We want a palm-sized camera drone for the toy range: a little four-rotor quadcopter that sends live video to a phone and flies from the 2.4 GHz handset we already sell. Kids of ten and up will fly it in living rooms and crash it a lot. Two of them should be able to play tag in the air, with hits registered. We sell it ready built and as a kit, so a child with one small screwdriver and no soldering iron must be able to put it together and change a motor.

It has to go in a box 140 mm square and 85 mm high inside, ready to fly. Keep it under 50 g with the camera and battery. I want six minutes in the air on about 12 W average draw, and lift of at least one and a half times its own weight, or it feels dead. Our USB charging lead stays: it takes a single 3.7 V lithium cell with a two-pin BT2.0 plug. Swapping the battery must need no tools. It should survive a tumble from a metre onto a wooden floor, and it goes through the European and American toy safety tests.

Plan on 100,000 a year. We don't make anything ourselves; a contract toy factory does. They mould, stamp, die-cast and turn in house, do their own pad printing, ultrasonic welding and circuit board assembly, and buy motors, cells, springs, foam, wire and fasteners from the usual trade suppliers. The aircraft has to leave the factory at 14 dollars or less, without handset and carton. Tell me plainly if any of this doesn't fit together.

**Design reasoning**

**What 50 grams allows**

I budget 45 g, which leaves some room under the limit. Each rotor then carries 45 / 4 = 11.3 g in hover and must reach 17 g for the lift asked. Crashes load the plastic far harder than flight does: 20 g of thrust is only 0.2 N at the end of an arm.

The price rules out brushless motors, which need a three-phase driver each. A brushed coreless motor needs one transistor and a diode. I take the common 7 x 20 mm size with a 1 mm shaft, rated 1.4 A and 26,000 rpm, and press the propeller straight on the shaft. A gear stage would add two gears, a second shaft and its bearings at each corner.

The motor then settles the propeller. At 55 mm diameter and 34 mm pitch I expect 20 g at 22,000 rpm for 1.4 A, the motor's full rating, on a charged cell. Thrust goes with speed squared, so 17,000 rpm gives 20 x (17/22)² = 12 g, enough to hover. The box would admit 62 mm propellers on 78 mm centres. For equal thrust, though, torque grows with diameter, so 20 g would take 1.4 x 62/55 = 1.6 A, over the rating; they could give the 17 g asked but little more, and would touch the box all round. A 45 mm propeller would have to turn at 22,000 x (55/45)² x √(17/20) = 30,000 rpm even for 17 g, over the 26,000 it is rated for. So it is 55 mm on a 70 mm square: 125 mm overall, with 15 mm between neighbouring discs.

Diagonal rotors turn the same way and neighbours opposite ways, so their torques cancel. A kit builder can mix them up, so clockwise blades and their arms carry one raised dot, the others two.

**Where the camera and the battery go**

The camera needs a Wi-Fi board of its own, and I allow 7 g for the complete pod. On the nose, 35 mm ahead of centre, it would shift the balance by 7 x 35 / 45 = 5.4 mm and load the front motors all the time. Under the hub, its 27 mm height would call for legs over 10 mm longer, even with the cell moved on top, and these bend the arms more in a bad landing. I put it on top, over the centre, with the cell below the hub. The snout's corners clear the blade tips by about 5 mm.

This costs picture. The lens sits only about 2 mm above the blade plane, and the front discs begin about 19° to each side of its axis. A wider lens sees blurred blades at the edges.

The cell is a 350 mAh pouch, 38 x 20 x 7 mm, in an open cradle with a 20.5 x 7.5 mm section. A lip across its nose takes a head-on crash. Behind it a sprung tongue, 8 mm wide and 1 mm thick, closes with a square 1.3 mm barb. Over its free length of 14.3 mm the strain is 1.5 x 1 x 1.3 / 14.3² = 1 %, which the frame's polycarbonate blend takes daily. To change the cell, a child unplugs it, holds the tongue down and pushes the pouch out backwards. The BT2.0 plug and socket hang on a pigtail under one arm, where fingers can grip both halves.

**One frame to catch every crash**

Separate arms would let a child replace a broken one, but they need four joints at the most loaded place and more tools. At this volume and price I mould hub, arms, legs and cradle as one piece, in a blend of polycarbonate and ABS. The mould opens along the motor axes. Its steel reaches the lip past the front of the hub, and the strap and latch through windows in the hub floor, so no slides are needed.

The arms taper from 12.4 to 8.4 mm in width and from 4 to 3.2 mm in depth, with edge ribs on a 1 mm web. At the root, across the slot, I get a section modulus of 11.5 mm³. With 27 mm from there to the foot's toe, plain ABS at 40 MPa would yield at 40 x 11.5 / 27 = 17 N on one foot, and a sharp knock can snap it. The blend, at 50 MPa, yields at 50 x 11.5 / 27 = 21 N, or nearly 50 times the aircraft's weight, and bends further before it breaks. It adds 0.5 g. The neck further in, hollowed for the board, has a longer lever and has still to be worked out.

Each leg is a 10 mm tube that also holds the motor. Three ribs close its 7.04 mm bore to 6.90 mm, and a slit towards the hub lets the tube spring, so the can pushes in over 10.7 mm with neither glue nor screw. The blend is about as stiff as ABS, and I estimate 14 N of grip, to be tested, against 0.2 N of lift. The slit also lets the leads out. Soft TPE caps stretch over the leg ends and meet the floor first.

**Hub, wiring and game**

One round board, 33.4 mm across and 0.8 mm thick, carries the controller, motion and pressure sensors, radio and four motor drivers. Two ears sit on pegs and two are screwed. The motor sockets face down through windows beside the cradle, so a motor is changed without opening the hub: its lead unplugs from below and, with the foot off, follows the can up through the leg. Current shunts let the controller cut the drives when a blade is blocked.

For tag, a 3 mm infrared emitter looks out of the nose and a receiver looks out on each side below the rim. The slide switch in the tail feeds only the logic and the pod, up to about 0.4 A, so it can be a small one.

The 1 mm ABS cover takes four corner screws. A soft open-cell foam pad in it shields the pressure sensor from draughts.

**A ball that closes without glue**

The pod splits down its middle into two ABS shells. They trap the Wi-Fi board between ribs, the lens bezel behind the snout's lip and the rubbery aerial mast by its cross bar. A firm foam pad pushes the camera forward, so no part of it needs a screw. Two screws close the shells, under a glossy yellow dome; the domes snap on. A toe on the pod hooks under the cover's roof and two screws come up from below. The pod's lead runs down through the same foot, with enough slack to hold the cover aside.

All ten screws are the same 1.7 x 5 mm thread-forming type, for one screwdriver and one bag in the kit. The propellers are polypropylene, which bends where ABS would snap. The foam pads are die cut, and all our other plastic pieces are injection moulded: with 100,000 sets a year the moulds spread thin and cycle time counts.

**Putting it together**

Motors go into the legs, plugs first. Then come the feet, the flight board with its two screws, and the motor plugs. The pod is built in its left shell, closed, and fixed to the cover. Its lead is plugged in before the cover goes down. Propellers are pressed on with the motors supported, and the battery slides in last.

**Check against the brief**

- Box: met without guards, to be checked with them. 125 x 125 mm over the blade tips, and 77 mm high to the end of the bare aerial; the mast itself stops at 65 mm.
- Mass: to be tested. The budget is 45 g, but with every lead, plug and board component in, it may come close to 50 g before the blade guards, which could take it over.
- Lift: met by calculation at 45 g on a freshly charged cell only, 80 / 45 = 1.8. At 50 g it isn't shown: 80 / 50 = 1.6 is too close to 1.5 for a thrust I only expect. It falls as the cell drains and may drop below 1.5; to be tested, and if it does, weight must come off or the motor and propeller must change.
- Six minutes: missed. The motors take 4 x 0.85 = 3.4 A in hover, and with the electronics I count 3.7 A on average. 0.35 Ah / 3.7 A is 5.7 minutes to empty, nearer five in use. At 50 g, with guards, the average is 3.4 x 50/45 + 0.3 = 4.1 A, and 0.35 Ah / 4.1 A is 5.1 minutes to empty, or four and a half in use. A 400 mAh cell would then last 0.4 / 4.1 = 5.9 minutes to empty, still short of six, for some 1.5 g and a larger cradle; I have kept the smaller one for climb.
- 12 W: missed. 3.7 V x 3.7 A = 13.7 W. At 50 g, with guards, it is 3.7 x (3.4 x 50/45 + 0.3) = 15 W. A larger cell would pass 50 g: will you accept 15 W and four and a half minutes in use?
- Charging lead, and battery change without tools: met. The single 3.7 V cell carries the BT2.0 plug, and a finger bends its latch down with about 2 N. Whether the toy safety rules let so small a battery come out without a tool has still to be checked; if they don't, you will have to choose.
- Kit with one screwdriver and no soldering: met, with every lead soldered or crimped at the factory.
- Video, handset link and tag: to be tested, the video with guards on, as they reach further into the picture than the blades. Tag must also register from straight behind, where neither receiver looks, or the tail needs a third.
- One-metre tumble: to be tested, and doubtful for a square hit on one leg. At 50 g, with guards, the fall brings 0.05 x 9.81 x 1 = 0.49 J, far more than one arm stores before 21 N. The frame's blend must take the rest by bending without a break, to be proven by drops on one leg and on one guard, which reaches further out than the foot. If an arm breaks or stays bent, its root must be made deeper.
- Toy safety: missed. The blades are unguarded; blunt 0.55 mm trailing edges and the blocked-rotor cut aren't enough near a child's eyes, and the thick edge costs some thrust. Each propeller needs a guard, within the 7.5 mm a side that the box leaves. How it is held, and how stiff it must be to stay off the blades, has still to be worked out, and the safety tests come after that; weight it adds past 50 g must come out of the pod and cover. Their walls are only about 1 mm thick already, so that saving is still to be shown.
- 14 dollars: not costed. Brushed direct drive, the one-piece frame, a frame and cover moulded without slides, and the single type of screw serve it. The factory has to quote it, guards included, before release.

**Bare blades and hot plugs**

The model that follows doesn't yet have the guards or the stronger plugs. Both hold up its release, and so do the drops that the frame has still to pass.

The small motor plugs are listed for 1 A and see 1.4 A in short climbs, and the domes' square barbs may not survive many removals, which makes the pod awkward to open; their holding faces need a slope that lets them go. Overloaded plugs heat up, so they need a type listed for at least 1.4 A that still passes through the leg.

design.py (build123d, millimetres) builds the pieces and their assembly, and ends with product, the parts list, where each made piece names the folder of its shop programs. Its other words: bodies: what moves as one, the first standing still; joins: how the copies of a body hold; joints: a tree, each at 0 in the pose drawn; after: joints that move first; holds_by: the pair that keeps a setting, or hand, or load; flexible: thin and springy; stops: copies that meet at the end of a range; cables: drawn only; order: each copy with the way it comes from, and how far; show: about six seconds of the product at work; comes_out: pulls right out; slack: loose by nature, but captive; limbs: a latch, tab or flap that bends as part of its piece; yearly: how many are made in a year; spec: the ratings, loads, sizes and flows of such a product; drives: what moves each axis; balances: it walks, flies, swims or balances. Part 1 of 2:

FILE: design.py
"""Mini FPV quadcopter: one-piece X frame, four coreless motors, ball-shaped Wi-Fi camera pod.

The lens looks along -x, the aircraft's left side is -y, and the toes stand on z = 0.
"""

from functools import cache
from math import atan2, copysign, cos, degrees, hypot, pi, radians, sin, sqrt, tan

from build123d import *


WALL = 1.0
DRAFT = 1.0
DEEP_DRAFT = 0.6  # on ribs, bosses and legs
SHUT_DRAFT = 3.2  # where steel shuts on steel
PLAY = 0.1  # a side, between mouldings
UP = (Align.CENTER, Align.CENTER, Align.MIN)
DOWN = (Align.CENTER, Align.CENTER, Align.MAX)

# Rotors: bearing of the arm from +x, hand seen from above (1 anticlockwise), angle of the blades
MOTOR_SPACING = 70
ARM_R = MOTOR_SPACING / sqrt(2)
ROTORS = {"rear right": (45, -1, -23), "front right": (135, 1, 60), "front left": (225, -1, -48), "rear left": (315, 1, 45)}

# Coreless motor 7 x 20; its front face is its origin
MOTOR_D, MOTOR_L, MOTOR_TOP = 7, 20, 31.9
SHAFT_D, SHAFT_OUT = 1.0, 5
NOSE_D, NOSE_H = 2.5, 0.5
CAN_WALL, CAN_FRONT = 0.35, 0.6
SLEEVE_D, SLEEVE_L = 2.2, 14.5  # carries the magnet and both bushes
BUSH_D, BUSH_L, BUSH_PLAY = 1.7, 1.5, 0.04
MAGNET_D, MAGNET_L = 5.0, 13.5
WINDING_D, WINDING_WALL, WINDING_L, WINDING_END = 6.0, 0.35, 14.5, 16
COMMUTATOR_D, COMMUTATOR_L = 1.6, 2
END_CAP_L, END_CAP_FLOOR = 3.4, 1.3
MOTOR_SEAT = MOTOR_TOP - MOTOR_L

# Propeller; its origin is on the axis, in the plane of the blades
PROP_D, PROP_PITCH, PROP_Z = 55, 34, 37.7
PROP_HUB_D, PROP_HUB_BELOW, PROP_HUB_ABOVE, PROP_HUB_BAND = 3.8, 4.7, 2.1, 1.4
PROP_BORE = SHAFT_D - 0.05  # press fit on the 1 mm shaft
BLADE_CHORDS = [(1, 3.2), (3, 4.3), (6, 6.2), (10, 7.7), (14, 8.2), (18, 7.9), (22, 6.8), (25, 5.2), (26.7, 3.3), (PROP_D / 2, 1.3)]
BLADE_ROOT_ANGLE = 30
BLADE_EDGE, BLADE_THICK = 0.55, 0.95  # a flat-bottomed aerofoil with a round nose; its trailing edge is the thinnest that fills
BLADE_NOSE = 1  # length of the nose, where the blade is broad
HAND_DOTS = {-1: 1, 1: 2}  # raised dots on each blade and on its arm tell the two hands apart
DOT_D, DOT_H, DOT_PITCH, BLADE_DOT_R = 0.9, 0.2, 1.6, 7

# Frame
DECK, KEEL = 19.2, 15.2  # its top and bottom faces
FLOOR_Z = 16.3  # underside of the hub's floor, over the battery
HUB_R, HUB_BLEND, HUB_RIM = 18.8, 5, 1.2
NECK_HALF, NECK_R = 5.1, 23
ARM_ROOT_HALF, ARM_ROOT_R, ARM_TIP_HALF, ARM_TIP_R = 6.2, 26.5, 4.2, 47.5
ARM_RIB, ARM_RISE = 1.5, 0.8  # edge ribs; the underside climbs towards the leg
NECK_RIB, ROOT_RIB, TROUGH_SLOPE, CHANNEL_SLOPE = 1.9, 2.4, 30, 15  # the ribs thicken towards the hub and towards the web
WEB_Z = 17
ARM_SLOTS, ARM_SLOT_W = [(26.6, 35), (38, 44.9)], 3.8
LEG_D, LEG_TOP, LEG_SLIT, SLIT_LEAN = 10, 22.6, 2, 2.2
MOTOR_BORE, MOTOR_GRIP = MOTOR_D + 0.04, 0.1  # the 7 mm can spreads the slit tube at three ribs
GRIP_RIB_H, GRIP_CREST, GRIP_FLANK = 0.5, 0.05, 45  # a wedge, whose crest widens towards the ledge
GRIP_LEAD, GRIP_PATTERN = 1.2, (3, -120, 360)  # count, first angle and range leave the slit free
LEG_END_D, LEG_END_BORE, LEG_END_L = 8, 5.8, 4
BAY_END_R = 20.3  # the board's bay runs this far into each corner

# Foot
FOOT_SEAM_Z, FOOT_SLANT = 9.4, 26  # the seam, on the leg's axis
FOOT_D, FOOT_SHIFT, FOOT_H = 10.8, 0.6, 5.6
TOE_FROM, TOE_W = 3, 7
FOOT_GRIP = 0.4  # the soft cap is stretched 5 % over the leg's end

# All screws: pan head 1.7 x 5, thread-forming
SCREW_D, SCREW_L, SCREW_HEAD_D, SCREW_HEAD_H = 1.7, 5, 3.2, 1.4
SCREW_R, SCREW_SEAT = 22.8, 20.3
PILOT_D, SCREW_HOLE_D, SCREW_ROOM_D, BOSS_D = 1.35, 2.0, 3.7, 3.7
BOSS_BELOW = 0.3  # the frame's bosses hide the screws' points

# Battery 38 x 20 x 7 and its cradle
CELL_L, CELL_W, CELL_T, CELL_NOSE_R = 38, 20, 7, 2.6
CELL_TAPE_L, CELL_TAPE_W, CELL_TAPE_T, CELL_TAPE_Z, CELL_REAR = 5.5, 15, 3.4, 4.8, 16
CRADLE_W, CRADLE_H, CRADLE_WALL = 20.5, 7.5, 1.1  # pocket of the 38 x 20 x 7 cell, with room to swell
LIP_T, LIP_Z, LIP_SLOPE, CRADLE_FRONT_SLOPE = 1.6, (10.6, 12.4), 18, 8  # the lip across the cell's nose takes a head-on crash
STRAP_X, STRAP_W, RAIL_END, RAIL_H = -7, 7, 13, 3
LEAD_IN, LEAD_IN_L = 0.5, 2  # on the rails and the strap
LATCH_W, LATCH_ROOT_R, LATCH_END = 8, 1, 14.2  # a tongue on the strap, which the entering cell bends down with 2 N, a strain of 1 %
LATCH_BARB, LATCH_LAND, LATCH_RAMP, LATCH_PLAY, LATCH_OPEN = 1.3, 0.5, 30, 0.3, 6.5  # its square barb springs up behind the pouch
CELL_Z, CELL_FRONT = FLOOR_Z - CRADLE_H, CELL_REAR - CELL_L
LATCH_ROOT, LATCH_X = STRAP_X + STRAP_W / 2, CELL_REAR - CELL_TAPE_L + LATCH_PLAY
RAIL_Y = CRADLE_W / 2 + CRADLE_WALL
SIDE_WINDOW_L = 21  # the sockets are reached through it from below

# Hub cover
COVER_R, LOBE_HALF, LOBE_END_R = 18, 4.5, 24.6
COVER_TOP, COVER_FLAT_R = 25.6, 10.3
COVER_CROWN = [(COVER_FLAT_R, COVER_TOP), (COVER_R, 23.7), (26, 20.2)]  # radius, height
SCALLOP_Y, SCALLOP_Z, SCALLOP_ANGLE = 14, 24.9, 34
RIB_W, RIB_FROM, RIB_TO = 4, (14.8, 25.4), (21.3, 23)
HOOD_W, HOOD_FROM, HOOD_TOP = 11, 13, 24.6
COVER_EDGE = 0.6
WELL_Y, WELL_D, WELL_DEEP = 8.3, 2.2, 0.9  # the gate's scar is sunk in it, under the pod

# Flight board
BOARD_R, BOARD_T, BOARD_Z = 16.7, 0.8, 18.8
BOARD_TOP = BOARD_Z + BOARD_T
EAR_W, EAR_END_R = 6, 19.8
PEG_R, PEG_D, PEG_POST_D, PEG_L = 17.7, 1.4, 2.8, 2.2
PEG_HOLE_D, POST_CORE_L, BOARD_BOSS_D = PEG_D + 0.2, 3.5, 3.4
PEGGED, SCREWED = slice(1, 4, 2), slice(0, 4, 2)  # two ears lie on pegs, and the other two are screwed down
MOTOR_SOCKET_AT, MOTOR_SOCKET, MOTOR_PITCH, MOTOR_PIN_ROW, MOTOR_PIN_HOLE = (6.9, 13.1), (4.25, 3.2, 4.2), 1.25, 0.45, 0.5  # Molex PicoBlade 53047
POD_SOCKET_AT, POD_SOCKET, POD_PITCH = (7.5, 1.2), (6, 2.9, 4.25), 1.0  # JST SH, lying, with its mouth towards +y
SOCKET_WALL, SOCKET_FLOOR, PLUG_OUT, PLUG_GRIP = 0.4, 1.2, 1.5, 0.04
PIN_D, PIN_HOLE_D = 0.35, 0.6
BARO_AT, BARO_H = (0, -8.3), 1
SENSOR_FOAM, SENSOR_FOAM_GAP, FOAM_CORNER = (4, 4, 3), 2.1, 0.6  # squeezed 30 % between the pressure sensor and a seat in the cover
AERIAL_AT, AERIAL_L = (-3.9, 14.9), 31  # a quarter wave at 2.44 GHz
RECEIVER, RECEIVER_BACK, RECEIVER_LENS_R, RECEIVER_LENS_Z = (5, 2.8, 7), 1.2, 2, 4.3  # Vishay Minicast
RECEIVER_X, RECEIVER_Y, RECEIVER_STAND = -0.6, 12.9, 1.3  # one on each side looks out level, under the hub's rim
LEAD_W, LEAD_PITCH, LEAD_HOLE_D = 0.5, 2.54, 0.9  # the square leads of the emitter and the receivers

# Battery connector BT2.0, which hangs free on a pigtail under the rear right arm
PIGTAIL_AT, PIGTAIL_PITCH, PIGTAIL_HOLE_D = (3.7, 13.25), 2.3, 1.0
CELL_SOCKET_AT, CELL_SOCKET_BEARING = (6.2, 17.6, 7.2), 50
CELL_SOCKET, CELL_SOCKET_FLOOR, CELL_PLUG_OUT, CELL_PITCH, CELL_PIN_ROW = (5.9, 4.5, 8), 3.2, 6, 2.0, 0.55
CELL_PIN_D, CELL_PIN_L, CELL_CONTACT_D, UNPLUG = 1.0, 6.6, 1.4, 5.3

# Power switch in the tail and infrared emitter in the nose
SWITCH_W, SWITCH_DEEP, SWITCH_H, SWITCH_FACE = 8.5, 3.5, 3.7, 17.1
SWITCH_LEVER, SWITCH_TRAVEL, SWITCH_PITCH, SWITCH_PIN_HOLE = (1.5, 2, 1.5), 2, 2.5, 0.9
SWITCH_PIN_X = SWITCH_FACE - SWITCH_DEEP / 2
EMITTER_D, EMITTER_L, EMITTER_TIP, EMITTER_Z = 3, 5.2, -18.9, 21.2
EMITTER_PIN_X = -11

# Camera pod; its origin is the centre of the ball
POD_X, POD_Z = 0, 37.4
POD_WALL = 1.1
BALL_R, BALL_Y, BALL_LEAN, CHEEK_Y = 15.6, 17.3, 0.5, 11.5  # an ellipsoid, cut off by the cheeks
TAIL_ANGLE, TAIL_REACH, TAIL_R, TAIL_FALL = 36, 18.8, 2.5, 12
CHEEK_R, CHEEK_FALL = 11.4, 14  # outside the dome the cheek falls away towards the tail
SOLE_Z = COVER_TOP - POD_Z
SNOUT_FRONT, SNOUT_ROOT = (-15.7, 2.5, 8.3, 10), (-3, 1.1, 10.5, 13)  # x, centre height, half width, half height
SNOUT_BLEND, MOUTH_RIM, BEZEL_FLANGE = 2.5, 1.5, 0.5
SNOUT_EDGE, LENS_Z = 0.5, SNOUT_FRONT[1]
SNOUT_SEAM_X, SNOUT_SEAM_W, SNOUT_SEAM_DEEP = -14.6, 0.5, 0.2
VENT_D, VENTS = 1.9, [(13.2, -7.5), (13.2, 7.5), (16, 0)]  # radius, angle from the tail
INLET_R, INLET_ANGLE, INLET_W, INLET_Y, INLET_FLARE = (11.6, 12.5), 128, 2.8, 8.1, 28  # the air inlet ahead of each dome
SPIGOT_X, SPIGOT_L, SPIGOT_W, SPIGOT_H = -2, 7, 9.2, 2.3  # the pod's foot, which stands in the cover and passes the lead
SPIGOT_TOE, SPIGOT_SLIDE = 1.5, 1.6  # its toe slides forward under the cover's roof
MOUNT_X, MOUNT_Y, MOUNT_BOSS_D, MOUNT_PILOT_L = 5, 7, 3.4, 4.6  # behind it a screw draws each shell down on the cover
MOUNT_SCREWS = [(MOUNT_X, -MOUNT_Y), (MOUNT_X, MOUNT_Y)]
POD_SCREWS, POD_SCREW_SEAT, BOSS_PILOT = [(-5.3, -5.5), (6.5, 4.1)], 1.6, 0.6  # under the right dome
DOME_D, DOME_H, DOME_RIM = 21.8, 5.2, 1.4
HOOK_R, HOOK_ANGLE, HOOK_W, HOOK_T, HOOK_BARB, HOOK_NOSE, HOOK_ROOT = 6, 128, 3, 0.9, 0.35, 1.4, 3.7  # two square barbs snap behind the cheek
MAST_ANGLE, MAST_SEAT = 52, 2.6
MAST_D, MAST_L, MAST_TIP_D, MAST_TIP_L = 4.6, 11, 2.9, 5.8
MAST_NECK_D, MAST_BAR_D, MAST_BAR_L, MAST_BORE = 3.2, 2.2, 5.4, 1.0
BEZEL_SET, BEZEL_DISH, BEZEL_RIB = 0.3, 1.6, 0.3
BEZEL_BACK = SNOUT_FRONT[0] + POD_WALL + PLAY + WALL
LENS_D, LENS_FRONT, LENS_GLASS_D = 6.8, -17.4, 2.6
CAMERA_W, CAMERA_L = 8.5, 4
CAMERA_X = SNOUT_FRONT[0] + BEZEL_SET + BEZEL_DISH + WALL
CAMERA_PAD, CAMERA_PAD_GAP = (7, 7, 2), 1.4  # squeezed 30 %, it holds camera and bezel against the snout's lip
CAMERA_RIB_Y, CAMERA_RIB_Z, CAMERA_RIB_T = 1.5, 2.5, 1.1
FILM_T, TAB_W, TAB_R, TAB_ANGLE = 0.1, 3.5, 6.3, 20

# Wi-Fi board, across the pod; its parts face the tail
WIFI_W, WIFI_H, WIFI_T, WIFI_CORNER = 20, 21, 1.0, 1.5
WIFI_X, WIFI_Z = 0, 0.5
WIFI_NOTCH, WIFI_RIB_L = (1.2, 1.5), 5
FLEX_W, FLEX_TIP_W, FLEX_T = 6, 12.5, 0.3
FLEX_SOCKET, FLEX_SOCKET_Z = (16.1, 5.6, 2), 4.2  # Hirose FH12, 24 ways at 0.5 mm
WIFI_LEAD_Z, WIFI_LEAD_PITCH, WIFI_AERIAL_AT, WIFI_AERIAL_PITCH = -8.6, 1.6, (-7.4, 8.4), 1.5

MOTOR_WIRE, CELL_WIRE, POD_WIRE, AERIAL_WIRE, COAX = 0.8, 1.2, 0.5, 0.5, 0.8
AERIAL_OUT = 16


def slope(angle):
    return tan(radians(angle))


def polar(radius, angle):
    return radius * cos(radians(angle)), radius * sin(radians(angle))


def corners(radius=0, z=0):
    """One place on each arm, with x pointing outward."""
    return [Rot(0, 0, bearing) * Pos(radius, 0, z) for bearing, _, _ in ROTORS.values()]


def mirrored(points):
    """A closed outline from its half above the x axis."""
    return [(x, -y) for x, y in points] + points[::-1]


def star(radius, half_arm, blend):
    """A disc with four arms, blended where they meet."""
    with BuildSketch() as plan:
        Circle(radius)
        with Locations(*corners()):
            Polygon(*mirrored(half_arm), align=None)
        fillet([v for v in plan.vertices() if abs(hypot(v.X, v.Y) - radius) < 1e-4 and abs(v.Y) > 1e-4], blend)
    return plan.sketch


# ---------------------------------------------------------------- frame

def arm_half(radius):
    """Half the arm's width at that radius."""
    return ARM_ROOT_HALF + (ARM_TIP_HALF - ARM_ROOT_HALF) * (radius - ARM_ROOT_R) / (ARM_TIP_R - ARM_ROOT_R)


def foot_seam(drop=0, x=0):
    """The slanted plane of the foot's seam, for a leg that stands at x."""
    return Plane(origin=(x, 0, FOOT_SEAM_Z - drop), z_dir=(sin(radians(FOOT_SLANT)), 0, cos(radians(FOOT_SLANT))))


def bay_plan(inset=0.0):
    half = NECK_HALF - HUB_RIM - inset
    return star(HUB_R - HUB_RIM - inset, [(10, half), (BAY_END_R, half)], HUB_BLEND / 2 + inset)


@cache
def board_bay():
    """The hollow of the hub, down to its floor."""
    with BuildPart() as bay:
        extrude(Pos(0, 0, DECK) * bay_plan(), amount=FLOOR_Z + WALL - DECK, taper=DRAFT)
    return bay.part


@cache
def arm_trough():
    """The hollow between an arm's edge ribs, above the web."""
    start, end = LOBE_END_R + WALL / 2, ARM_TIP_R
    with BuildPart() as trough:
        with BuildSketch(Plane.XY.offset(DECK)):
            Polygon(*mirrored([(start, 2), (start + 2.5, arm_half(start + 2.5) - ARM_RIB), (end, ARM_TIP_HALF - ARM_RIB)]), align=None)
        extrude(amount=WEB_Z + WALL - DECK, taper=TROUGH_SLOPE)
    return trough.part


@cache
def leg_hollow():
    """The motor's seat, the way down for its plug, and the slit that springs and takes the leads."""
    with BuildPart() as rib:  # its flanks are drafted; its narrow crest is straight, so that it grips evenly, and has a lead-in
        crest = (MOTOR_D - MOTOR_GRIP) / 2
        for z, r in ((MOTOR_SEAT, crest), (LEG_TOP - GRIP_LEAD, crest), (LEG_TOP - GRIP_LEAD / 3, crest + GRIP_RIB_H / 2)):
            with BuildSketch(Plane.XY.offset(z)):
                half = GRIP_CREST / 2 + (LEG_TOP - GRIP_LEAD - z) * slope(DEEP_DRAFT) / sin(radians(GRIP_FLANK))
                Polygon(*mirrored([(r, half), (r + GRIP_RIB_H, half + GRIP_RIB_H / slope(GRIP_FLANK))]), align=None)
        loft(ruled=True)
    with BuildPart() as hollow:
        with BuildSketch(Plane.XZ):
            r, end = MOTOR_BORE / 2, LEG_END_BORE / 2
            Polygon((0, 0), (end - MOTOR_SEAT * slope(DEEP_DRAFT), 0), (end, MOTOR_SEAT), (r, MOTOR_SEAT), (r + MOTOR_L / 2 * slope(DEEP_DRAFT), LEG_TOP - 0.4), (r + 0.4, LEG_TOP), (0, LEG_TOP), align=None)
        revolve(axis=Axis.Z)
        with PolarLocations(0, *GRIP_PATTERN):
            add(rib.part, mode=Mode.SUBTRACT)
        for z in (0, LEG_TOP):
            with BuildSketch(Plane.XY.offset(z)):
                rise = z - MOTOR_SEAT
                Rectangle(LEG_D / 2 + 0.1 + rise * slope(SHUT_DRAFT), LEG_SLIT + 2 * rise * slope(SLIT_LEAN), align=(Align.MAX, Align.CENTER))
        loft(ruled=True)
        split(bisect_by=foot_seam(LEG_END_L))
    return hollow.part


@cache
def leg():
    """A leg tube, widest at the deck, with a thinner slanted end for the foot."""
    with BuildPart() as end:
        Cone(LEG_END_D / 2 - 0.1, LEG_END_D / 2 + 0.1, DECK - 2, align=UP)
        split(bisect_by=foot_seam(LEG_END_L))
    with BuildPart() as tube:
        with BuildSketch(Plane.XZ):
            r, lean = LEG_D / 2, slope(DEEP_DRAFT)
            Polygon((0, 0), (r - DECK * lean, 0), (r, DECK), (r - (LEG_TOP - DECK) * lean, LEG_TOP), (0, LEG_TOP), align=None)
        revolve(axis=Axis.Z)
        fillet(tube.edges().group_by(Axis.Z)[-1], 0.3)
        split(bisect_by=foot_seam())
        add(end.part)
    return tube.part


def cradle_block(front, rear, half, bottom, side_draft=DEEP_DRAFT):
    """A block from bottom up to the top of the hub's floor, with these sizes at the cell's underside."""
    with BuildPart() as block:
        for z in (bottom, FLOOR_Z + WALL):
            with BuildSketch(Plane.XY.offset(z)):
                with Locations(((front + rear) / 2, 0)):
                    Rectangle(rear - front + 2 * (z - CELL_Z) * slope(SHUT_DRAFT), 2 * (half + (z - CELL_Z) * slope(side_draft)))
        loft(ruled=True)
    return block.part


@cache
def cradle_hollows():
    """The room above the strap and the latch, with the windows in the hub's floor that the mould passes through."""
    with BuildPart() as strap:
        add(cradle_block(STRAP_X - STRAP_W / 2, LATCH_ROOT, CRADLE_W / 2, CELL_Z - WALL))
        with BuildSketch(Plane.XZ):
            Polygon((CELL_FRONT, CELL_Z), (LATCH_ROOT - LEAD_IN_L, CELL_Z), (LATCH_ROOT + LEAD_IN_L, CELL_Z - 2 * LEAD_IN), (LATCH_ROOT + LEAD_IN_L, DECK), (CELL_FRONT, DECK), align=None)
        extrude(amount=RAIL_Y, both=True, mode=Mode.INTERSECT)
    return [strap.part, cradle_block(STRAP_X, LATCH_END, LATCH_W / 2 + LATCH_ROOT_R, CELL_Z, SHUT_DRAFT)]


def cradle_front():
    """The top edge of a side wall, from the lip up to the hub, as x and z."""
    lip, corner = LIP_Z[1], -HUB_R - PLAY
    return [(CELL_FRONT - LIP_T, lip), (corner - (FLOOR_Z - lip) * slope(CRADLE_FRONT_SLOPE), lip), (corner, FLOOR_Z)]


@cache
def cradle():
    """Two side walls, joined by the lip and the strap, that run out backwards as rails."""
    top, bottom, rail, lean = FLOOR_Z + WALL, CELL_Z - WALL, KEEL - RAIL_H, slope(DEEP_DRAFT)
    with BuildPart() as walls:
        with BuildSketch(Plane.YZ):
            for side in (1, -1):
                section = [(CRADLE_W / 2, top), (CRADLE_W / 2, FLOOR_Z), (CRADLE_W / 2 + (FLOOR_Z - bottom) * lean, bottom), (RAIL_Y - (top - bottom) * lean, bottom), (RAIL_Y, top)]
                Polygon(*[(side * y, z) for y, z in section][::side], align=None)
        extrude(amount=CELL_L, both=True)
        for front, rear in ((CELL_FRONT - 2 * LIP_T, CELL_FRONT - (LIP_Z[1] - CELL_Z) * slope(SHUT_DRAFT)), (STRAP_X - STRAP_W / 2, LATCH_ROOT)):
            add(cradle_block(front, rear, RAIL_Y - WALL / 2, bottom))
        with BuildSketch(Plane.XZ):
            front, chin = CELL_FRONT - LIP_T, LIP_Z[0]
            Polygon((RAIL_END, top), (2 * WALL - HUB_R, top), (2 * WALL - HUB_R, FLOOR_Z), *cradle_front()[::-1], (front + PLAY, chin - PLAY * slope(LIP_SLOPE)),
                    (front + (chin - bottom) / slope(LIP_SLOPE), bottom), (LATCH_ROOT, bottom), (LATCH_ROOT + RAIL_H, rail), (RAIL_END - PLAY, rail), align=None)
        extrude(amount=2 * RAIL_Y, both=True, mode=Mode.INTERSECT)
    return walls.part


@cache
def battery_latch():
    with BuildPart() as latch:
        with BuildSketch(Plane.XZ):
            crest = LATCH_X + LATCH_LAND
            Polygon((STRAP_X, CELL_Z - WALL), (LATCH_END, CELL_Z - WALL), (LATCH_END, CELL_Z), (crest + LATCH_BARB / slope(LATCH_RAMP), CELL_Z),
                    (crest, CELL_Z + LATCH_BARB), (LATCH_X, CELL_Z + LATCH_BARB), (LATCH_X, CELL_Z), (STRAP_X, CELL_Z), align=None)
        extrude(amount=LATCH_W, both=True)
        with BuildSketch(Plane.XY.offset(CELL_Z - WALL)) as plan:
            half, root = LATCH_W / 2, LATCH_ROOT - PLAY
            Polygon(*mirrored([(STRAP_X, half + 2 * LATCH_ROOT_R), (root, half + 2 * LATCH_ROOT_R), (root, half), (LATCH_END, half)]), align=None)
            fillet([v for v in plan.vertices() if abs(abs(v.Y) - half) < 1e-4], LATCH_ROOT_R)
        extrude(amount=WALL + LATCH_BARB, mode=Mode.INTERSECT)
        with Locations((STRAP_X, 0, CELL_Z)):
            Box(2 * LATCH_END, LATCH_W + 2 * LATCH_ROOT_R, 2 * CRADLE_H, align=(Align.MIN, Align.CENTER, Align.CENTER), mode=Mode.INTERSECT)
    return latch.part


def dot_places(hand):
    """Offsets of the dots that mark that hand."""
    return [(k - (HAND_DOTS[hand] - 1) / 2) * DOT_PITCH for k in range(HAND_DOTS[hand])]


@cache
def make_frame():
    plan = star(HUB_R, [(10, NECK_HALF), (NECK_R, NECK_HALF), (ARM_ROOT_R, ARM_ROOT_HALF), (ARM_TIP_R, ARM_TIP_HALF)], HUB_BLEND)
    with BuildPart() as underside:
        with BuildSketch(Plane.XZ):
            Polygon((ARM_ROOT_R, KEEL), (ARM_R, KEEL), (ARM_R, KEEL + ARM_RISE), align=None)
        extrude(amount=2 * ARM_ROOT_HALF, both=True)
        neck = [(BAY_END_R + WALL, NECK_HALF - NECK_RIB), (LOBE_END_R - WALL / 2, NECK_HALF - NECK_RIB)]
        with BuildSketch(Plane.XY.offset(KEEL)):
            Polygon(*mirrored([(NECK_R, NECK_HALF - NECK_RIB), (ARM_ROOT_R, ARM_ROOT_HALF - ROOT_RIB), (ARM_TIP_R, ARM_TIP_HALF - ARM_RIB)]), align=None)
        extrude(amount=WEB_Z - KEEL, taper=CHANNEL_SLOPE)
        with BuildSketch(Plane.XY.offset(KEEL)):
            Polygon(*mirrored(neck), align=None)
        extrude(amount=DECK - WALL - KEEL, taper=DRAFT)
        with Locations((SCREW_R, 0, KEEL)):
            Cone(BOSS_D / 2 + 0.1, BOSS_D / 2 + 0.2, DECK - KEEL, align=UP, mode=Mode.SUBTRACT)
    plan_of_bay = bay_plan(PLAY)
    with BuildPart() as side_windows:
        with BuildSketch(Plane.XY.offset(KEEL)):
            add(plan_of_bay)
            Rectangle(SIDE_WINDOW_L, 2 * HUB_R, mode=Mode.INTERSECT)
            Rectangle(2 * HUB_R, 2 * RAIL_Y - WALL, mode=Mode.SUBTRACT)
        extrude(amount=FLOOR_Z + WALL - KEEL, taper=DRAFT)
    with BuildPart() as frame:
        extrude(Pos(0, 0, DECK) * plan, amount=KEEL - DECK, taper=DRAFT)
        with BuildSketch(Plane.XY.offset(DECK)):  # above the cradle's lip the rim is drafted the other way
            add(plan)
            with Locations((-HUB_R, 0)):
                Rectangle(HUB_R / 2, 2 * RAIL_Y + WALL / 2, mode=Mode.INTERSECT)
        extrude(amount=DECK - FLOOR_Z, dir=(-slope(DRAFT), 0, -1))
        add(board_bay(), mode=Mode.SUBTRACT)
        with Locations(*corners()):
            add(arm_trough(), mode=Mode.SUBTRACT)
            add(underside.part, mode=Mode.SUBTRACT)
        with BuildSketch(Plane.XY.offset(KEEL)):
            for start, end in ARM_SLOTS:
                with Locations(*corners((start + end) / 2)):
                    SlotOverall(end - start, ARM_SLOT_W)
        extrude(amount=DECK - KEEL, mode=Mode.SUBTRACT)
        for place, (_, hand, _) in zip(corners((ARM_SLOTS[0][1] + ARM_SLOTS[1][0]) / 2, WEB_Z + WALL), ROTORS.values()):
            with Locations(*[place * Pos(0, y) for y in dot_places(hand)]):
                Cone(DOT_D / 2, DOT_D / 2 - DOT_H / 2, DOT_H, align=UP)
        with Locations(*corners(ARM_R)):
            add(leg())
            add(leg_hollow(), mode=Mode.SUBTRACT)
        with Locations(*corners(SCREW_R, KEEL)):
            Cylinder(BOSS_D / 2, BOSS_BELOW, align=DOWN)
        # posts, pegs and bosses of the flight board
        with Locations(*corners(PEG_R, FLOOR_Z + WALL)[PEGGED]):
            Cone(PEG_POST_D / 2 + 0.05, PEG_POST_D / 2, BOARD_Z - FLOOR_Z - WALL, align=UP)
        with Locations(*corners(PEG_R, BOARD_Z)[PEGGED]):
            Cone(PEG_D / 2, PEG_D / 2 - 0.1, PEG_L, align=UP)
        board_boss_l = SCREW_L - BOARD_T + BOSS_BELOW
        with Locations(*corners(PEG_R, FLOOR_Z)[SCREWED]):
            Cone(BOARD_BOSS_D / 2 + 0.05, BOARD_BOSS_D / 2, BOARD_Z - FLOOR_Z, align=UP)
            Cone(BOARD_BOSS_D / 2, BOARD_BOSS_D / 2 + 0.05, board_boss_l - BOARD_Z + FLOOR_Z, align=DOWN)
        # battery cradle, open to the rear
        add(side_windows.part, mode=Mode.SUBTRACT)
        with Locations((0, 0, FLOOR_Z)):
            Box(2 * NECK_R, CRADLE_W, FLOOR_Z - KEEL, align=DOWN, mode=Mode.SUBTRACT)
        add(cradle())
        with BuildSketch(Plane.XY.offset(FLOOR_Z)):
            Polygon(*mirrored([(RAIL_END - 2 * LEAD_IN_L, CRADLE_W / 2 - LEAD_IN), (RAIL_END, CRADLE_W / 2 + LEAD_IN), (NECK_R, CRADLE_W / 2 + LEAD_IN)]), align=None)
        extrude(amount=KEEL - RAIL_H - FLOOR_Z, taper=-DEEP_DRAFT, mode=Mode.SUBTRACT)
        add(cradle_hollows(), mode=Mode.SUBTRACT)
        add(battery_latch())
        for places, depth in ((corners(SCREW_R, DECK), DECK - KEEL + BOSS_BELOW), (corners(PEG_R, BOARD_Z)[SCREWED], board_boss_l)):
            with Locations(*places):
                lean = depth * slope(DEEP_DRAFT)
                Cone((PILOT_D - lean) / 2, (PILOT_D + lean) / 2, depth, align=DOWN, mode=Mode.SUBTRACT)
                Cone(PILOT_D / 2, SCREW_D / 2 + 0.05, 0.25, align=DOWN, mode=Mode.SUBTRACT)
    return frame.part


@cache
def make_foot():
    """A soft cap, cut at a slant, with a toe on its outer side; its origin is on the floor under the leg's axis."""
    lean = slope(DRAFT)
    with BuildPart() as below:
        with BuildSketch(Plane.XZ) as profile:
            sole = [(x, FOOT_SEAM_Z - FOOT_H - x * slope(FOOT_SLANT)) for x in (-FOOT_D, TOE_FROM - 0.6)]
            Polygon(*sole, (TOE_FROM + 0.6, 0), (FOOT_D, 0), (FOOT_D, LEG_TOP), (-FOOT_D, LEG_TOP), align=None)
            fillet(profile.vertices().filter_by_position(Axis.X, TOE_FROM - 1, TOE_FROM), 1.5)
        extrude(amount=FOOT_D, both=True)
        with BuildSketch(Plane.YZ):
            Polygon((-TOE_W / 2 + 1, 0), (TOE_W / 2 - 1, 0), (FOOT_D, FOOT_D - TOE_W / 2), (FOOT_D, LEG_TOP), (-FOOT_D, LEG_TOP), (-FOOT_D, FOOT_D - TOE_W / 2), align=None)
        extrude(amount=FOOT_D, both=True, mode=Mode.INTERSECT)
    with BuildPart() as foot:
        with Locations((FOOT_SHIFT, 0, 0)):
            Cone(FOOT_D / 2 - FOOT_SEAM_Z * lean, FOOT_D / 2 + (DECK - FOOT_SEAM_Z) * lean, DECK, align=UP)
        add(below.part, mode=Mode.INTERSECT)
        split(bisect_by=foot_seam(), keep=Keep.BOTTOM)
        add(foot_hollow(), mode=Mode.SUBTRACT)
    return foot.part


@cache
def foot_hollow():
    """The socket for the leg's end, and the notch for the motor leads."""
    r = (LEG_END_D - FOOT_GRIP) / 2
    with BuildPart() as hollow:
        Cone(r - 0.1, r + 0.1, DECK - 2, align=UP)
        split(bisect_by=foot_seam(FOOT_H - 1.2))
        with BuildSketch(Plane.YZ):
            with Locations((0, MOTOR_SEAT - 2.8)):
                Trapezoid(LEG_SLIT + 0.7, FOOT_H, 90 + SHUT_DRAFT, align=(Align.CENTER, Align.MIN))
        extrude(amount=-2 * FOOT_D)
    return hollow.part


# ---------------------------------------------------------------- hub cover

@cache
def cover_body(inset=0.0):
    """The cover as a solid, or the room that lies inset inside it."""
    end = SCREW_R - SCREW_ROOM_D / 2 - inset * 0.9 if inset else LOBE_END_R
    plans = []
    for z in (DECK, COVER_TOP + 1):
        lean = (z - DECK) * slope(1.5 * DRAFT)
        half = LOBE_HALF - inset - lean
        plans.append(Pos(0, 0, z) * star(COVER_R - inset - lean, [(10, half), (end - lean, half)], HUB_BLEND + inset + lean - 2.5 * bool(inset)).face())
    crown = [(r, z - inset) for r, z in COVER_CROWN]
    with BuildPart() as roof:
        with BuildSketch(Plane.XZ):
            with BuildLine():
                ThreePointArc(*crown)
                Polyline(crown[-1], (crown[-1][0], KEEL), (0, KEEL), (0, crown[0][1]), crown[0])
            make_face()
        revolve(axis=Axis.Z)
        for side in (1, -1):
            tilt = radians(SCALLOP_ANGLE)
            split(bisect_by=Plane(origin=(0, side * SCALLOP_Y, SCALLOP_Z - inset / cos(tilt)), z_dir=(0, side * sin(tilt), cos(tilt))), keep=Keep.BOTTOM)
    with BuildPart() as body:
        loft(plans, ruled=True)
        add(roof.part, mode=Mode.INTERSECT)
        if not inset:
            walls = [f for f in body.faces() if f.bounding_box().min.Z < DECK + PLAY < f.bounding_box().max.Z and hypot(*tuple(f.center())[:2]) < LOBE_END_R - PLAY]
            fillet([e for f in walls for e in f.edges() if e.bounding_box().min.Z > DECK + PLAY], COVER_EDGE)
    return body.part


@cache
def cover_notches(reach=COVER_R + 1):
    """Notches for the infrared emitter and the switch, open below."""
    with BuildPart() as notches:
        with BuildSketch(Plane.YZ.offset(-reach)):
            r = EMITTER_D / 2 + PLAY
            with Locations((0, EMITTER_Z)):
                Circle(r)
            Polygon((-r - 0.12, DECK), (r + 0.12, DECK), (r, EMITTER_Z), (-r, EMITTER_Z), align=None)
        extrude(amount=reach + EMITTER_TIP + EMITTER_L)
        with BuildSketch(Plane.YZ.offset(reach)):
            half, top = SWITCH_W / 2 + 2 * PLAY, BOARD_TOP + SWITCH_H + 3 * PLAY
            Polygon((-half - 0.22, DECK), (half + 0.22, DECK), (half, top), (-half, top), align=None)
        extrude(amount=SWITCH_FACE - SWITCH_DEEP - 0.2 - reach)
    return notches.part


@cache
def make_hub_cover():
    with BuildPart() as rib:
        with BuildSketch(Plane.XZ):
            Polygon((RIB_FROM[0] - 0.9, RIB_FROM[1] - 1), RIB_FROM, RIB_TO, (RIB_TO[0], RIB_TO[1] - 1.5), align=None)
        extrude(amount=RIB_W / 2, both=True)
        fillet(rib.faces().sort_by(Axis.Z)[-2].edges().sort_by(SortBy.LENGTH)[-2:], 0.3)
    with BuildPart() as hood:
        with Locations((0, 0, HOOD_TOP)):
            Cylinder(COVER_R - 0.05, 1.6, align=DOWN)
        with Locations((HOOD_FROM, 0, HOOD_TOP)):
            Box(COVER_R, HOOD_W, 1.6, align=(Align.MIN, Align.CENTER, Align.MAX), mode=Mode.INTERSECT)
    with BuildPart() as posts:  # they take the frame's pegs, and back the board when a motor is plugged in
        with Locations(*corners(PEG_R, BOARD_TOP + PLAY)[PEGGED]):
            Cone(PEG_POST_D / 2 + 0.35, PEG_POST_D / 2 + 0.45, COVER_TOP - BOARD_TOP, align=UP)
        add(cover_body(WALL / 2), mode=Mode.INTERSECT)
    with BuildPart() as cover:
        add(cover_body())
        with Locations(*corners()):
            add(rib.part)
        add(hood.part)
        add(cover_body(WALL), mode=Mode.SUBTRACT)
        add(posts.part)
        with Locations(*corners(PEG_R, BOARD_TOP)[PEGGED]):
            Cone(PEG_HOLE_D / 2, PEG_HOLE_D / 2 - POST_CORE_L * slope(DRAFT), POST_CORE_L, align=UP, mode=Mode.SUBTRACT)
        add(cover_notches(), mode=Mode.SUBTRACT)
        with BuildSketch(Plane.XY.offset(SCREW_SEAT)):
            with Locations(*corners(SCREW_R + SCREW_ROOM_D / 2)):
                SlotCenterToCenter(SCREW_ROOM_D, SCREW_ROOM_D)
        extrude(amount=COVER_TOP - SCREW_SEAT, mode=Mode.SUBTRACT)
        with Locations(*corners(SCREW_R, SCREW_SEAT)):
            Hole(SCREW_HOLE_D / 2, SCREW_SEAT - DECK)
        with Locations((0, WELL_Y, COVER_TOP - WALL - WELL_DEEP)):
            Cylinder(WELL_D / 2 + WALL, WALL, align=UP)
        with Locations((0, WELL_Y, COVER_TOP)):
            Hole(WELL_D / 2, WELL_DEEP)
        with BuildSketch(Plane.XY.offset(BOARD_TOP + BARO_H + SENSOR_FOAM_GAP)):
            with Locations(BARO_AT):
                RectangleRounded(*SENSOR_FOAM[:2], FOAM_CORNER)
        extrude(amount=COVER_TOP - WALL / 2 - BOARD_TOP - BARO_H - SENSOR_FOAM_GAP)
        # the opening for the pod's foot, and the holes for its screws
        with BuildSketch(Plane.XY.offset(COVER_TOP)):
            with Locations((SPIGOT_X + SPIGOT_SLIDE / 2, 0)):
                Rectangle(SPIGOT_L + SPIGOT_SLIDE + 2 * PLAY, SPIGOT_W + 3 * PLAY)
            with Locations(*MOUNT_SCREWS):
                Circle(SCREW_HOLE_D / 2)
        extrude(amount=-WALL, mode=Mode.SUBTRACT)
    return cover.part


# ---------------------------------------------------------------- propellers

def blade_stations(hand):
    """Radius, half the chord in plan, and rise of the edge on the +y side."""
    out = []
    for r, chord in BLADE_CHORDS:
        angle = min(atan2(PROP_PITCH, 2 * pi * r), radians(BLADE_ROOT_ANGLE))
        out.append((r, chord / 2 * cos(angle), hand * chord / 2 * sin(angle)))
    return out


@cache
def propeller(hand):
    edge = Vector(0, BLADE_EDGE / 2)
    with BuildPart() as blade:
        for r, half, rise in blade_stations(hand):
            broad = min(1, half / 2.5)
            nose, tail = Vector(hand * half, hand * rise), Vector(-hand * half, -hand * rise)
            heel, crown = nose + (tail - nose).normalized() * BLADE_NOSE * broad, Vector(0, (BLADE_THICK - BLADE_EDGE) * broad)
            with BuildSketch(Plane.YZ.offset(r)):
                with BuildLine():
                    ThreePointArc(tail + edge, edge + crown, heel + edge + crown / 2)
                    Bezier(heel + edge + crown / 2, nose + edge, nose)
                    Bezier(nose, nose - edge, heel - edge)
                    Polyline(heel - edge, tail - edge, tail + edge)
                make_face()
        loft()
        for offset in dot_places(hand):
            top = blade.part.find_intersection_points(Axis((BLADE_DOT_R + offset, hand * DOT_D, PROP_HUB_ABOVE * 2), (0, 0, -1)))[0][0]
            with Locations(top + Vector(0, 0, DOT_H - DOT_D / 2)):
                Sphere(DOT_D / 2)
    with BuildPart() as prop:
        with BuildSketch(Plane.XZ):
            r, bore, depth = PROP_HUB_D / 2, PROP_BORE / 2, MOTOR_TOP + SHAFT_OUT - PROP_Z
            with BuildLine():
                Polyline((0, PROP_HUB_ABOVE), (0, depth), (bore, depth), (bore, 0.4 - PROP_HUB_BELOW), (bore + 0.3, -PROP_HUB_BELOW),
                         (r - 0.08, -PROP_HUB_BELOW), (r, -PROP_HUB_BAND), (r, PROP_HUB_BAND))
                RadiusArc((r, PROP_HUB_BAND), (r - 0.9, PROP_HUB_ABOVE), -1.0)
                Line((r - 0.9, PROP_HUB_ABOVE), (0, PROP_HUB_ABOVE))
            make_face()
        revolve(axis=Axis.Z)
        with PolarLocations(0, 2):
            add(blade.part)
    return prop.part


def make_propeller_ccw():
    return propeller(1)


def make_propeller_cw():
    return propeller(-1)


# ---------------------------------------------------------------- camera pod

def side_plane(y):
    """A plane parallel to the seam; its x and y are the pod's x and z, and it faces -y."""
    return Plane.XZ.offset(-y)


def teardrop(y, inset):
    """The pod's section at y: a round that runs out into the tail."""
    big = (BALL_R - inset) * sqrt(1 - ((y + BALL_LEAN) / (BALL_Y - inset)) ** 2)
    small, reach = TAIL_R - inset, TAIL_REACH - y * slope(TAIL_FALL) * (0.3 + 0.7 * y / CHEEK_Y)
    turn = degrees(atan2(sqrt(reach**2 - (big - small) ** 2), big - small))
    tip = Vector(polar(reach, TAIL_ANGLE))
    on_big = [Vector(polar(big, TAIL_ANGLE + a)) for a in (turn, 180, -turn)]
    on_small = [tip + Vector(polar(small, TAIL_ANGLE + a)) for a in (-turn, 0, turn)]
    with BuildSketch(side_plane(y)) as section:
        with BuildLine():
            ThreePointArc(*on_big)
            Line(on_big[2], on_small[0])
            ThreePointArc(*on_small)
            Line(on_small[2], on_big[0])
        make_face()
    return section.sketch.face()


def snout_section(x, inset):
    """The snout's outline at x."""
    t = (x - SNOUT_FRONT[0]) / (SNOUT_ROOT[0] - SNOUT_FRONT[0])
    _, z, half_w, half_h = (a + (b - a) * t for a, b in zip(SNOUT_FRONT, SNOUT_ROOT))
    with BuildSketch(Plane.YZ.offset(x)) as section:
        with Locations((0, z)):
            SlotOverall(2 * (half_h - inset), 2 * (half_w - inset), rotation=90)
    return section.sketch.face()


@cache
def pod_body(inset=0.0):
    """The right half of the pod as a solid, or the room that lies inset inside it."""
    depth, lean = CHEEK_Y - inset, radians(DEEP_DRAFT)
    ball = [teardrop(depth * k / 6, inset) for k in range(7)]
    snout = [snout_section(x, inset) for x in (SNOUT_FRONT[0] + inset - 0.2, SNOUT_ROOT[0])]
    with BuildPart() as nose:
        loft(snout, ruled=True)
        split(bisect_by=Plane.XZ, keep=Keep.BOTTOM)
        split(bisect_by=Plane(origin=(SNOUT_FRONT[0] + inset, 0, 0), z_dir=(cos(lean), -sin(lean), 0)))
    with BuildPart() as fall:
        with BuildSketch():
            far = 2 * TAIL_REACH
            Polygon((CHEEK_R, depth), (far, depth - (far - CHEEK_R) * slope(CHEEK_FALL)), (far, depth + 1), (CHEEK_R - 1, depth + 1), (CHEEK_R - 1, depth + slope(CHEEK_FALL)), align=None)
        revolve(axis=Axis.Y)
    with BuildPart() as body:
        loft(ball)
        add(fall.part, rotation=(0, 90, 0), mode=Mode.SUBTRACT)
        add(nose.part)
        if not inset:
            boxes = [(e, e.bounding_box()) for e in body.edges().filter_by(GeomType.BSPLINE)]
            fillet([e for e, b in boxes if SNOUT_FRONT[0] + 1 < b.min.X and b.max.X < SNOUT_ROOT[0] and b.max.Y > 1], SNOUT_BLEND)
            fillet([e for e in body.faces().filter_by(GeomType.PLANE).sort_by(Axis.X)[0].edges() if e.center().Y > 1], SNOUT_EDGE)
        split(bisect_by=Plane(origin=(0, 0, SOLE_Z + inset), z_dir=(0, -sin(lean), cos(lean))))
    return body.part


@cache
def pod_mouth(reach=1.0):
    """The opening for the lens bezel."""
    outline = snout_section(SNOUT_FRONT[0], MOUTH_RIM)
    with BuildPart() as mouth:
        extrude(Pos(-reach, 0, 0) * outline, amount=reach + 1.5, dir=(1, 0, 0))
    return mouth.part


MAST_PLACE = Pos(polar(TAIL_REACH, TAIL_ANGLE)[0], 0, polar(TAIL_REACH, TAIL_ANGLE)[1]) * Rot(0, 90 - MAST_ANGLE, 0)


def spigot_block(inset):
    """Half of the pod's foot with its toe, or the way through it."""
    top, bottom, toe = SOLE_Z + WALL * (1.5 if inset else 0.5), SOLE_Z - SPIGOT_H, SOLE_Z - WALL - PLAY / 2
    front, rear = SPIGOT_X - SPIGOT_L / 2 + inset, SPIGOT_X + SPIGOT_L / 2 - inset
    hook = [(front, toe), (front - SPIGOT_TOE + 0.5, toe), (front - SPIGOT_TOE, toe - 0.3), (front - SPIGOT_TOE, bottom)]
    with BuildPart() as block:
        with BuildSketch(side_plane(0)):
            Polygon((rear, bottom), (rear, top), (front, top), *([(front, bottom)] if inset else hook), align=None)
        extrude(amount=inset - SPIGOT_W / 2, taper=DEEP_DRAFT)
        split(bisect_by=Plane(origin=(0, 0, bottom), z_dir=(0, -slope(SHUT_DRAFT), 1)))
    return block.part


def mount_pilot(below=WALL):
    """The hole for the screw that comes up through the cover."""
    with BuildPart() as pilot:
        with Locations((MOUNT_X, MOUNT_Y, SOLE_Z + MOUNT_PILOT_L)):
            lean = slope(DEEP_DRAFT)
            Cone(PILOT_D / 2 + (MOUNT_PILOT_L / 2 + below) * lean, PILOT_D / 2 - MOUNT_PILOT_L / 2 * lean, MOUNT_PILOT_L + below, align=DOWN)
    return pilot.part


@cache
def snout_seam():
    """The fine groove round the snout, behind its rim."""
    sections = [snout_section(SNOUT_SEAM_X + k * SNOUT_SEAM_W, inset) for k, inset in ((-1, -SNOUT_SEAM_DEEP), (0, SNOUT_SEAM_DEEP), (1, -SNOUT_SEAM_DEEP))]
    with BuildPart() as kept:
        loft(sections, ruled=True)
    with BuildPart() as groove:
        with Locations((SNOUT_SEAM_X, 0, LENS_Z)):
            Box(1.5 * SNOUT_SEAM_W, 2 * BALL_R, 2 * BALL_R)
        add(kept.part, mode=Mode.SUBTRACT)
    return groove.part


@cache
def air_inlet():
    """The slot beside the dome; its outer side stands square to the ball."""
    inner, outer = INLET_R
    x, z = polar(1, INLET_ANGLE)
    with BuildPart() as slot:
        with BuildSketch(Plane(origin=(0, 0, 0), x_dir=(x, 0, z), z_dir=(-z, 0, x))):
            Polygon((inner, CHEEK_Y), (inner, INLET_Y), (outer, INLET_Y), (outer + 2, INLET_Y + 2 * slope(INLET_FLARE)), (outer + 2, CHEEK_Y), align=None)
        extrude(amount=INLET_W / 2, both=True)
    return slot.part

@cache
def pod_half():
    """What both shells share, as the right one has it."""
    with BuildPart() as ribs:
        # two ribs hold the camera's side and back
        for y, start in ((CAMERA_W / 2 + 1.5 * PLAY, CAMERA_X + 0.5), (CAMERA_RIB_Y, CAMERA_X + CAMERA_L + CAMERA_PAD_GAP)):
            end = CAMERA_X + CAMERA_L + CAMERA_PAD_GAP + 1.6
            for z in (LENS_Z - CAMERA_RIB_Z, LENS_Z + CAMERA_RIB_Z):
                with BuildSketch(Plane.YZ.offset(start)):
                    tip, root = (CAMERA_RIB_T / 2 + (at - CAMERA_RIB_Y) * slope(DEEP_DRAFT) for at in (y, CHEEK_Y))
                    Polygon((y, z - tip), (CHEEK_Y, z - root), (CHEEK_Y, z + root), (y, z + tip), align=None)
                extrude(amount=end - start)
        # the boss of the screw from the cover stands on the sole, and runs out into the cheek
        with BuildSketch(Plane.XY.offset(SOLE_Z)) as boss:
            near, far = MOUNT_BOSS_D / 2, MOUNT_BOSS_D / 2 + (CHEEK_Y - MOUNT_Y) * slope(DRAFT)
            with Locations((MOUNT_X, MOUNT_Y)):
                Polygon((-near, -near), (near, -near), (far, CHEEK_Y - MOUNT_Y), (-far, CHEEK_Y - MOUNT_Y), align=None)
            fillet(boss.vertices().group_by(Axis.Y)[0], near - PLAY)
        extrude(amount=MOUNT_PILOT_L + 2 * WALL)
        with BuildSketch(Plane.YZ):
            top = SOLE_Z + MOUNT_PILOT_L + WALL
            Polygon((0, top - MOUNT_Y * slope(DRAFT)), (CHEEK_Y, top + (CHEEK_Y - MOUNT_Y) * slope(DRAFT)), (CHEEK_Y, top + 2 * WALL), (0, top + 2 * WALL), align=None)
        extrude(amount=BALL_R, dir=(1, 0, 0), mode=Mode.SUBTRACT)
        add(pod_body(WALL / 2), mode=Mode.INTERSECT)
        # a slot with a cross web takes the edge of the Wi-Fi board
        with BuildSketch(side_plane(CHEEK_Y - WALL / 2)):
            with Locations((WIFI_X + WIFI_T / 2, WIFI_Z)):
                with GridLocations(WIFI_T + POD_WALL + 3 * PLAY, 0, 2, 1):
                    Rectangle(POD_WALL, WIFI_RIB_L)
                Rectangle(WIFI_T + POD_WALL, WIFI_NOTCH[1] - 4 * PLAY)
        extrude(amount=CHEEK_Y - WALL / 2 - (WIFI_W / 2 - WIFI_NOTCH[0] + 2 * PLAY))
    with BuildPart() as collar:
        with Locations(MAST_PLACE):
            Cone(MAST_NECK_D / 2 + POD_WALL + 0.15, MAST_NECK_D / 2 + POD_WALL, MAST_SEAT, align=UP)
        split(bisect_by=Plane.XZ, keep=Keep.BOTTOM)
    with BuildPart() as half:
        add(pod_body())
        add(collar.part)
        add(spigot_block(0))
        add(snout_seam(), mode=Mode.SUBTRACT)
        add(pod_body(POD_WALL), mode=Mode.SUBTRACT)
        add(pod_mouth(), mode=Mode.SUBTRACT)
        add(spigot_block(POD_WALL), mode=Mode.SUBTRACT)
        with Locations(MAST_PLACE):
            Cylinder(MAST_NECK_D / 2 + PLAY / 2, 2 * MAST_SEAT, align=UP, mode=Mode.SUBTRACT)
        add(ribs.part)
        add(mount_pilot(), mode=Mode.SUBTRACT)
        with BuildSketch(side_plane(CHEEK_Y)):
            with PolarLocations(HOOK_R, 2, HOOK_ANGLE):
                Rectangle(HOOK_T + HOOK_BARB + 2 * PLAY, HOOK_W + 2 * PLAY, align=(Align.MAX, Align.CENTER))
        extrude(amount=POD_WALL, mode=Mode.SUBTRACT)
        add(air_inlet(), mode=Mode.SUBTRACT)
        with BuildSketch(side_plane(CHEEK_Y)):
            with Locations(*[polar(r, TAIL_ANGLE + a) for r, a in VENTS]):
                Circle(VENT_D / 2)
        extrude(amount=CHEEK_Y / 2, mode=Mode.SUBTRACT)
    return half.part


def pod_screw_places(y):
    """The pod's screws, with z along +y."""
    return [Pos(x, y, z) * Rot(-90, 0, 0) for x, z in POD_SCREWS]


@cache
def boss_core(side):
    """What the outer half of the mould takes out of a screw boss: the way for the screw on the right, a sink hole on the left."""
    start, d = (POD_SCREW_SEAT, SCREW_ROOM_D - 0.2) if side > 0 else (SCREW_L - POD_SCREW_SEAT + 2, BOSS_D - 2 * POD_WALL)
    with BuildPart() as core:
        with Locations(*pod_screw_places(start)):
            Cone(d / 2, d / 2 + (CHEEK_Y - start) * slope(DEEP_DRAFT), CHEEK_Y - start, align=UP)
    return core.part


@cache
def make_pod_shell_right():
    depth, r = CHEEK_Y - WALL / 2, BOSS_D / 2 + 1.5 * PLAY + POD_WALL
    with BuildPart() as shell:
        add(pod_half())
        with Locations(*pod_screw_places(0)):
            Cone(r, r + depth * slope(DEEP_DRAFT), depth, align=UP)
            Cone(BOSS_D / 2 + 2 * PLAY, BOSS_D / 2 + PLAY, BOSS_PILOT, align=UP, mode=Mode.SUBTRACT)
            Cylinder(SCREW_HOLE_D / 2, POD_SCREW_SEAT, align=UP, mode=Mode.SUBTRACT)
        add(boss_core(1), mode=Mode.SUBTRACT)
    return shell.part


@cache
def make_pod_shell_left():
    depth, r = CHEEK_Y - WALL / 2 + BOSS_PILOT, BOSS_D / 2
    with BuildPart() as shell:
        add(pod_half())
        with Locations(*pod_screw_places(-BOSS_PILOT)):
            Cone(r, r + depth * slope(DEEP_DRAFT), depth, align=UP)
            Cylinder(PILOT_D / 2, SCREW_L - POD_SCREW_SEAT + BOSS_PILOT + 1, align=UP, mode=Mode.SUBTRACT)
        add(boss_core(-1), mode=Mode.SUBTRACT)
        mirror(about=Plane.XZ, mode=Mode.REPLACE)
    return shell.part


@cache
def dome_body(inset=0.0):
    r, h = DOME_D / 2 - inset, DOME_H - inset
    with BuildPart() as body:
        with BuildSketch(Plane.XZ):
            with BuildLine():
                knee = (r - 0.7, DOME_RIM - inset / 2)
                TangentArc((0, h), knee, tangent=(1, 0))
                RadiusArc(knee, (r, 0), 2.5)
                Polyline((r, 0), (0, 0), (0, h))
            make_face()
        revolve(axis=Axis.Z)
    return body.part


@cache
def make_side_dome():
    end, lean = -POD_WALL - HOOK_NOSE, DOME_H * slope(DEEP_DRAFT)
    with BuildPart() as hook:
        with BuildSketch(Plane.XZ):
            crest, ledge = HOOK_R + HOOK_BARB, -POD_WALL - PLAY / 2
            Polygon((crest + lean, DOME_H), (crest, 0), (HOOK_R, 0), (HOOK_R, ledge), (crest, ledge), (crest, ledge - 0.3), (HOOK_R - 0.15, end),
                    (HOOK_R - HOOK_T, end), (HOOK_R - HOOK_T, 0), (HOOK_R - HOOK_T - lean, DOME_H), align=None)
        extrude(amount=HOOK_W, both=True)
        with BuildSketch(Plane.YZ):
            Polygon((-HOOK_W / 2 + lean / 2, end), (HOOK_W / 2 - lean / 2, end), (HOOK_W / 2 + lean, DOME_H), (-HOOK_W / 2 - lean, DOME_H), align=None)
        extrude(amount=DOME_D, mode=Mode.INTERSECT)
        split(bisect_by=Plane.XY.offset(HOOK_ROOT), keep=Keep.BOTTOM)
    with BuildPart() as dome:
        add(dome_body())
        add(dome_body(WALL), mode=Mode.SUBTRACT)
        with PolarLocations(0, 2):
            add(hook.part)
    return dome.part


@cache
def make_lens_bezel():
    """A dished plate whose flange lies behind the lip of the snout; z runs forward from the back of the flange."""
    rim = BEZEL_BACK - SNOUT_FRONT[0] - BEZEL_SET
    floor = rim - BEZEL_DISH
    half_w, half_h = (s - MOUTH_RIM - PLAY for s in SNOUT_FRONT[2:])
    with BuildPart() as bezel:
        with BuildSketch():
            SlotOverall(2 * (half_h + BEZEL_FLANGE), 2 * (half_w + BEZEL_FLANGE))
        extrude(amount=WALL)
        with BuildSketch():
            SlotOverall(2 * half_h, 2 * half_w)
        extrude(amount=rim)
        for z, w, h in ((0, half_w - 1.6, half_h - 1.6), (floor - WALL, LENS_D / 2 + 1.4, LENS_D / 2 + 1.5)):
            with BuildSketch(Plane.XY.offset(z)):
                SlotOverall(2 * h, 2 * w)
        loft(ruled=True)
        for z, w, h in ((rim, half_w - 0.5, half_h - 0.5), (floor, LENS_D / 2 + 0.9, LENS_D / 2 + 1)):
            with BuildSketch(Plane.XY.offset(z)):
                SlotOverall(2 * h, 2 * w)
        loft(ruled=True, mode=Mode.SUBTRACT)
        with BuildSketch(Plane.XZ):  # a fine rib carries the line of the seam across the dish
            for side in (1, -1):
                inner, outer = side * (LENS_D / 2 + 1), side * (half_h - 0.5)
                Polygon((inner, floor - 0.2), (outer, rim - 0.2), (outer, rim), (outer - side * 0.4, rim), (inner, floor + BEZEL_RIB / 2), align=None)
        extrude(amount=BEZEL_RIB / 2, both=True)
        Hole(LENS_D / 2 + PLAY)
    return bezel.part


@cache
def make_antenna_mast():
    """A soft stepped tube that bends away from a knock; its cross bar lies in the tail of the pod, between the shells."""
    step, top = MAST_SEAT + PLAY / 2 + MAST_L, MAST_SEAT + MAST_L + MAST_TIP_L
    with BuildPart() as mast:
        with BuildSketch(Plane.XZ) as profile:
            r, seat = MAST_D / 2, MAST_SEAT + PLAY / 2
            Polygon((0, 0), (MAST_NECK_D / 2, 0), (MAST_NECK_D / 2, seat), (r, seat), (r - 0.1, step), (MAST_TIP_D / 2, step + 0.6), (MAST_TIP_D / 2, top), (0, top), align=None)
            fillet(profile.vertices().filter_by_position(Axis.Y, step - 0.1, step + 0.1), 0.8)
        revolve(axis=Axis.Z)
        Cylinder(MAST_BAR_D / 2, MAST_BAR_L, rotation=(90, 0, 0))
        add(mast_bore(), mode=Mode.SUBTRACT)
    return mast.part


def mast_bore(below=TAIL_R):
    top = MAST_SEAT + MAST_L + MAST_TIP_L
    with BuildPart() as bore:
        with BuildSketch(Plane.XZ):
            Polygon((0, -below), (MAST_BORE / 2 + (top + below) * slope(DEEP_DRAFT), -below), (MAST_BORE / 2, top), (0, top), align=None)
        revolve(axis=Axis.Z)
    return bore.part


# ---------------------------------------------------------------- boards

def motor_socket_at(bearing):
    return tuple(copysign(size, way) for size, way in zip(MOTOR_SOCKET_AT, polar(1, bearing)))


PIGTAIL_PADS = [(PIGTAIL_AT[0], PIGTAIL_AT[1] + side * PIGTAIL_PITCH / 2) for side in (1, -1)]
EMITTER_PADS = [(EMITTER_PIN_X, side * LEAD_PITCH / 2) for side in (1, -1)]
RECEIVER_PADS = [[(side * (RECEIVER_X + k * LEAD_PITCH), side * RECEIVER_Y) for k in (-1, 0, 1)] for side in (-1, 1)]


def flight_board_pin_holes():
    """Place and size of the holes that sockets, wires, switch, emitter and receivers stand in."""
    holes = [((x + side * MOTOR_PITCH / 2, y - copysign(MOTOR_PIN_ROW, y)), MOTOR_PIN_HOLE) for x, y in (motor_socket_at(b) for b, _, _ in ROTORS.values()) for side in (1, -1)]
    holes += [(at, PIGTAIL_HOLE_D) for at in PIGTAIL_PADS]
    holes += [((SWITCH_PIN_X, k * SWITCH_PITCH), SWITCH_PIN_HOLE) for k in (-1, 0, 1)]
    return holes + [(at, LEAD_HOLE_D) for pads in (EMITTER_PADS, *RECEIVER_PADS) for at in pads] + [(AERIAL_AT, PIN_HOLE_D)]


@cache
def flight_board_outline():
    plan = star(BOARD_R, [(10, EAR_W / 2), (EAR_END_R, EAR_W / 2)], 1)
    with BuildSketch() as outline:
        add(plan)
        fillet([v for v in outline.vertices() if hypot(v.X, v.Y) > EAR_END_R], 1)
    return outline.sketch


@cache
def make_flight_board():
    with BuildPart() as board:
        extrude(flight_board_outline(), amount=BOARD_T)
        with Locations(*corners(PEG_R)[PEGGED]):
            Hole(PEG_HOLE_D / 2)
        with Locations(*corners(PEG_R)[SCREWED]):
            Hole(SCREW_HOLE_D / 2)
        for at, d in flight_board_pin_holes():
            with Locations(at):
                Hole(d / 2)
    return board.part


@cache
def wifi_board_outline():
    with BuildSketch() as outline:
        Rectangle(WIFI_W, WIFI_H)
        chamfer(outline.vertices(), WIFI_CORNER)
        with GridLocations(WIFI_W, 0, 2, 1):
            RectangleRounded(2 * WIFI_NOTCH[0], WIFI_NOTCH[1], 0.5, mode=Mode.SUBTRACT)
    return outline.sketch
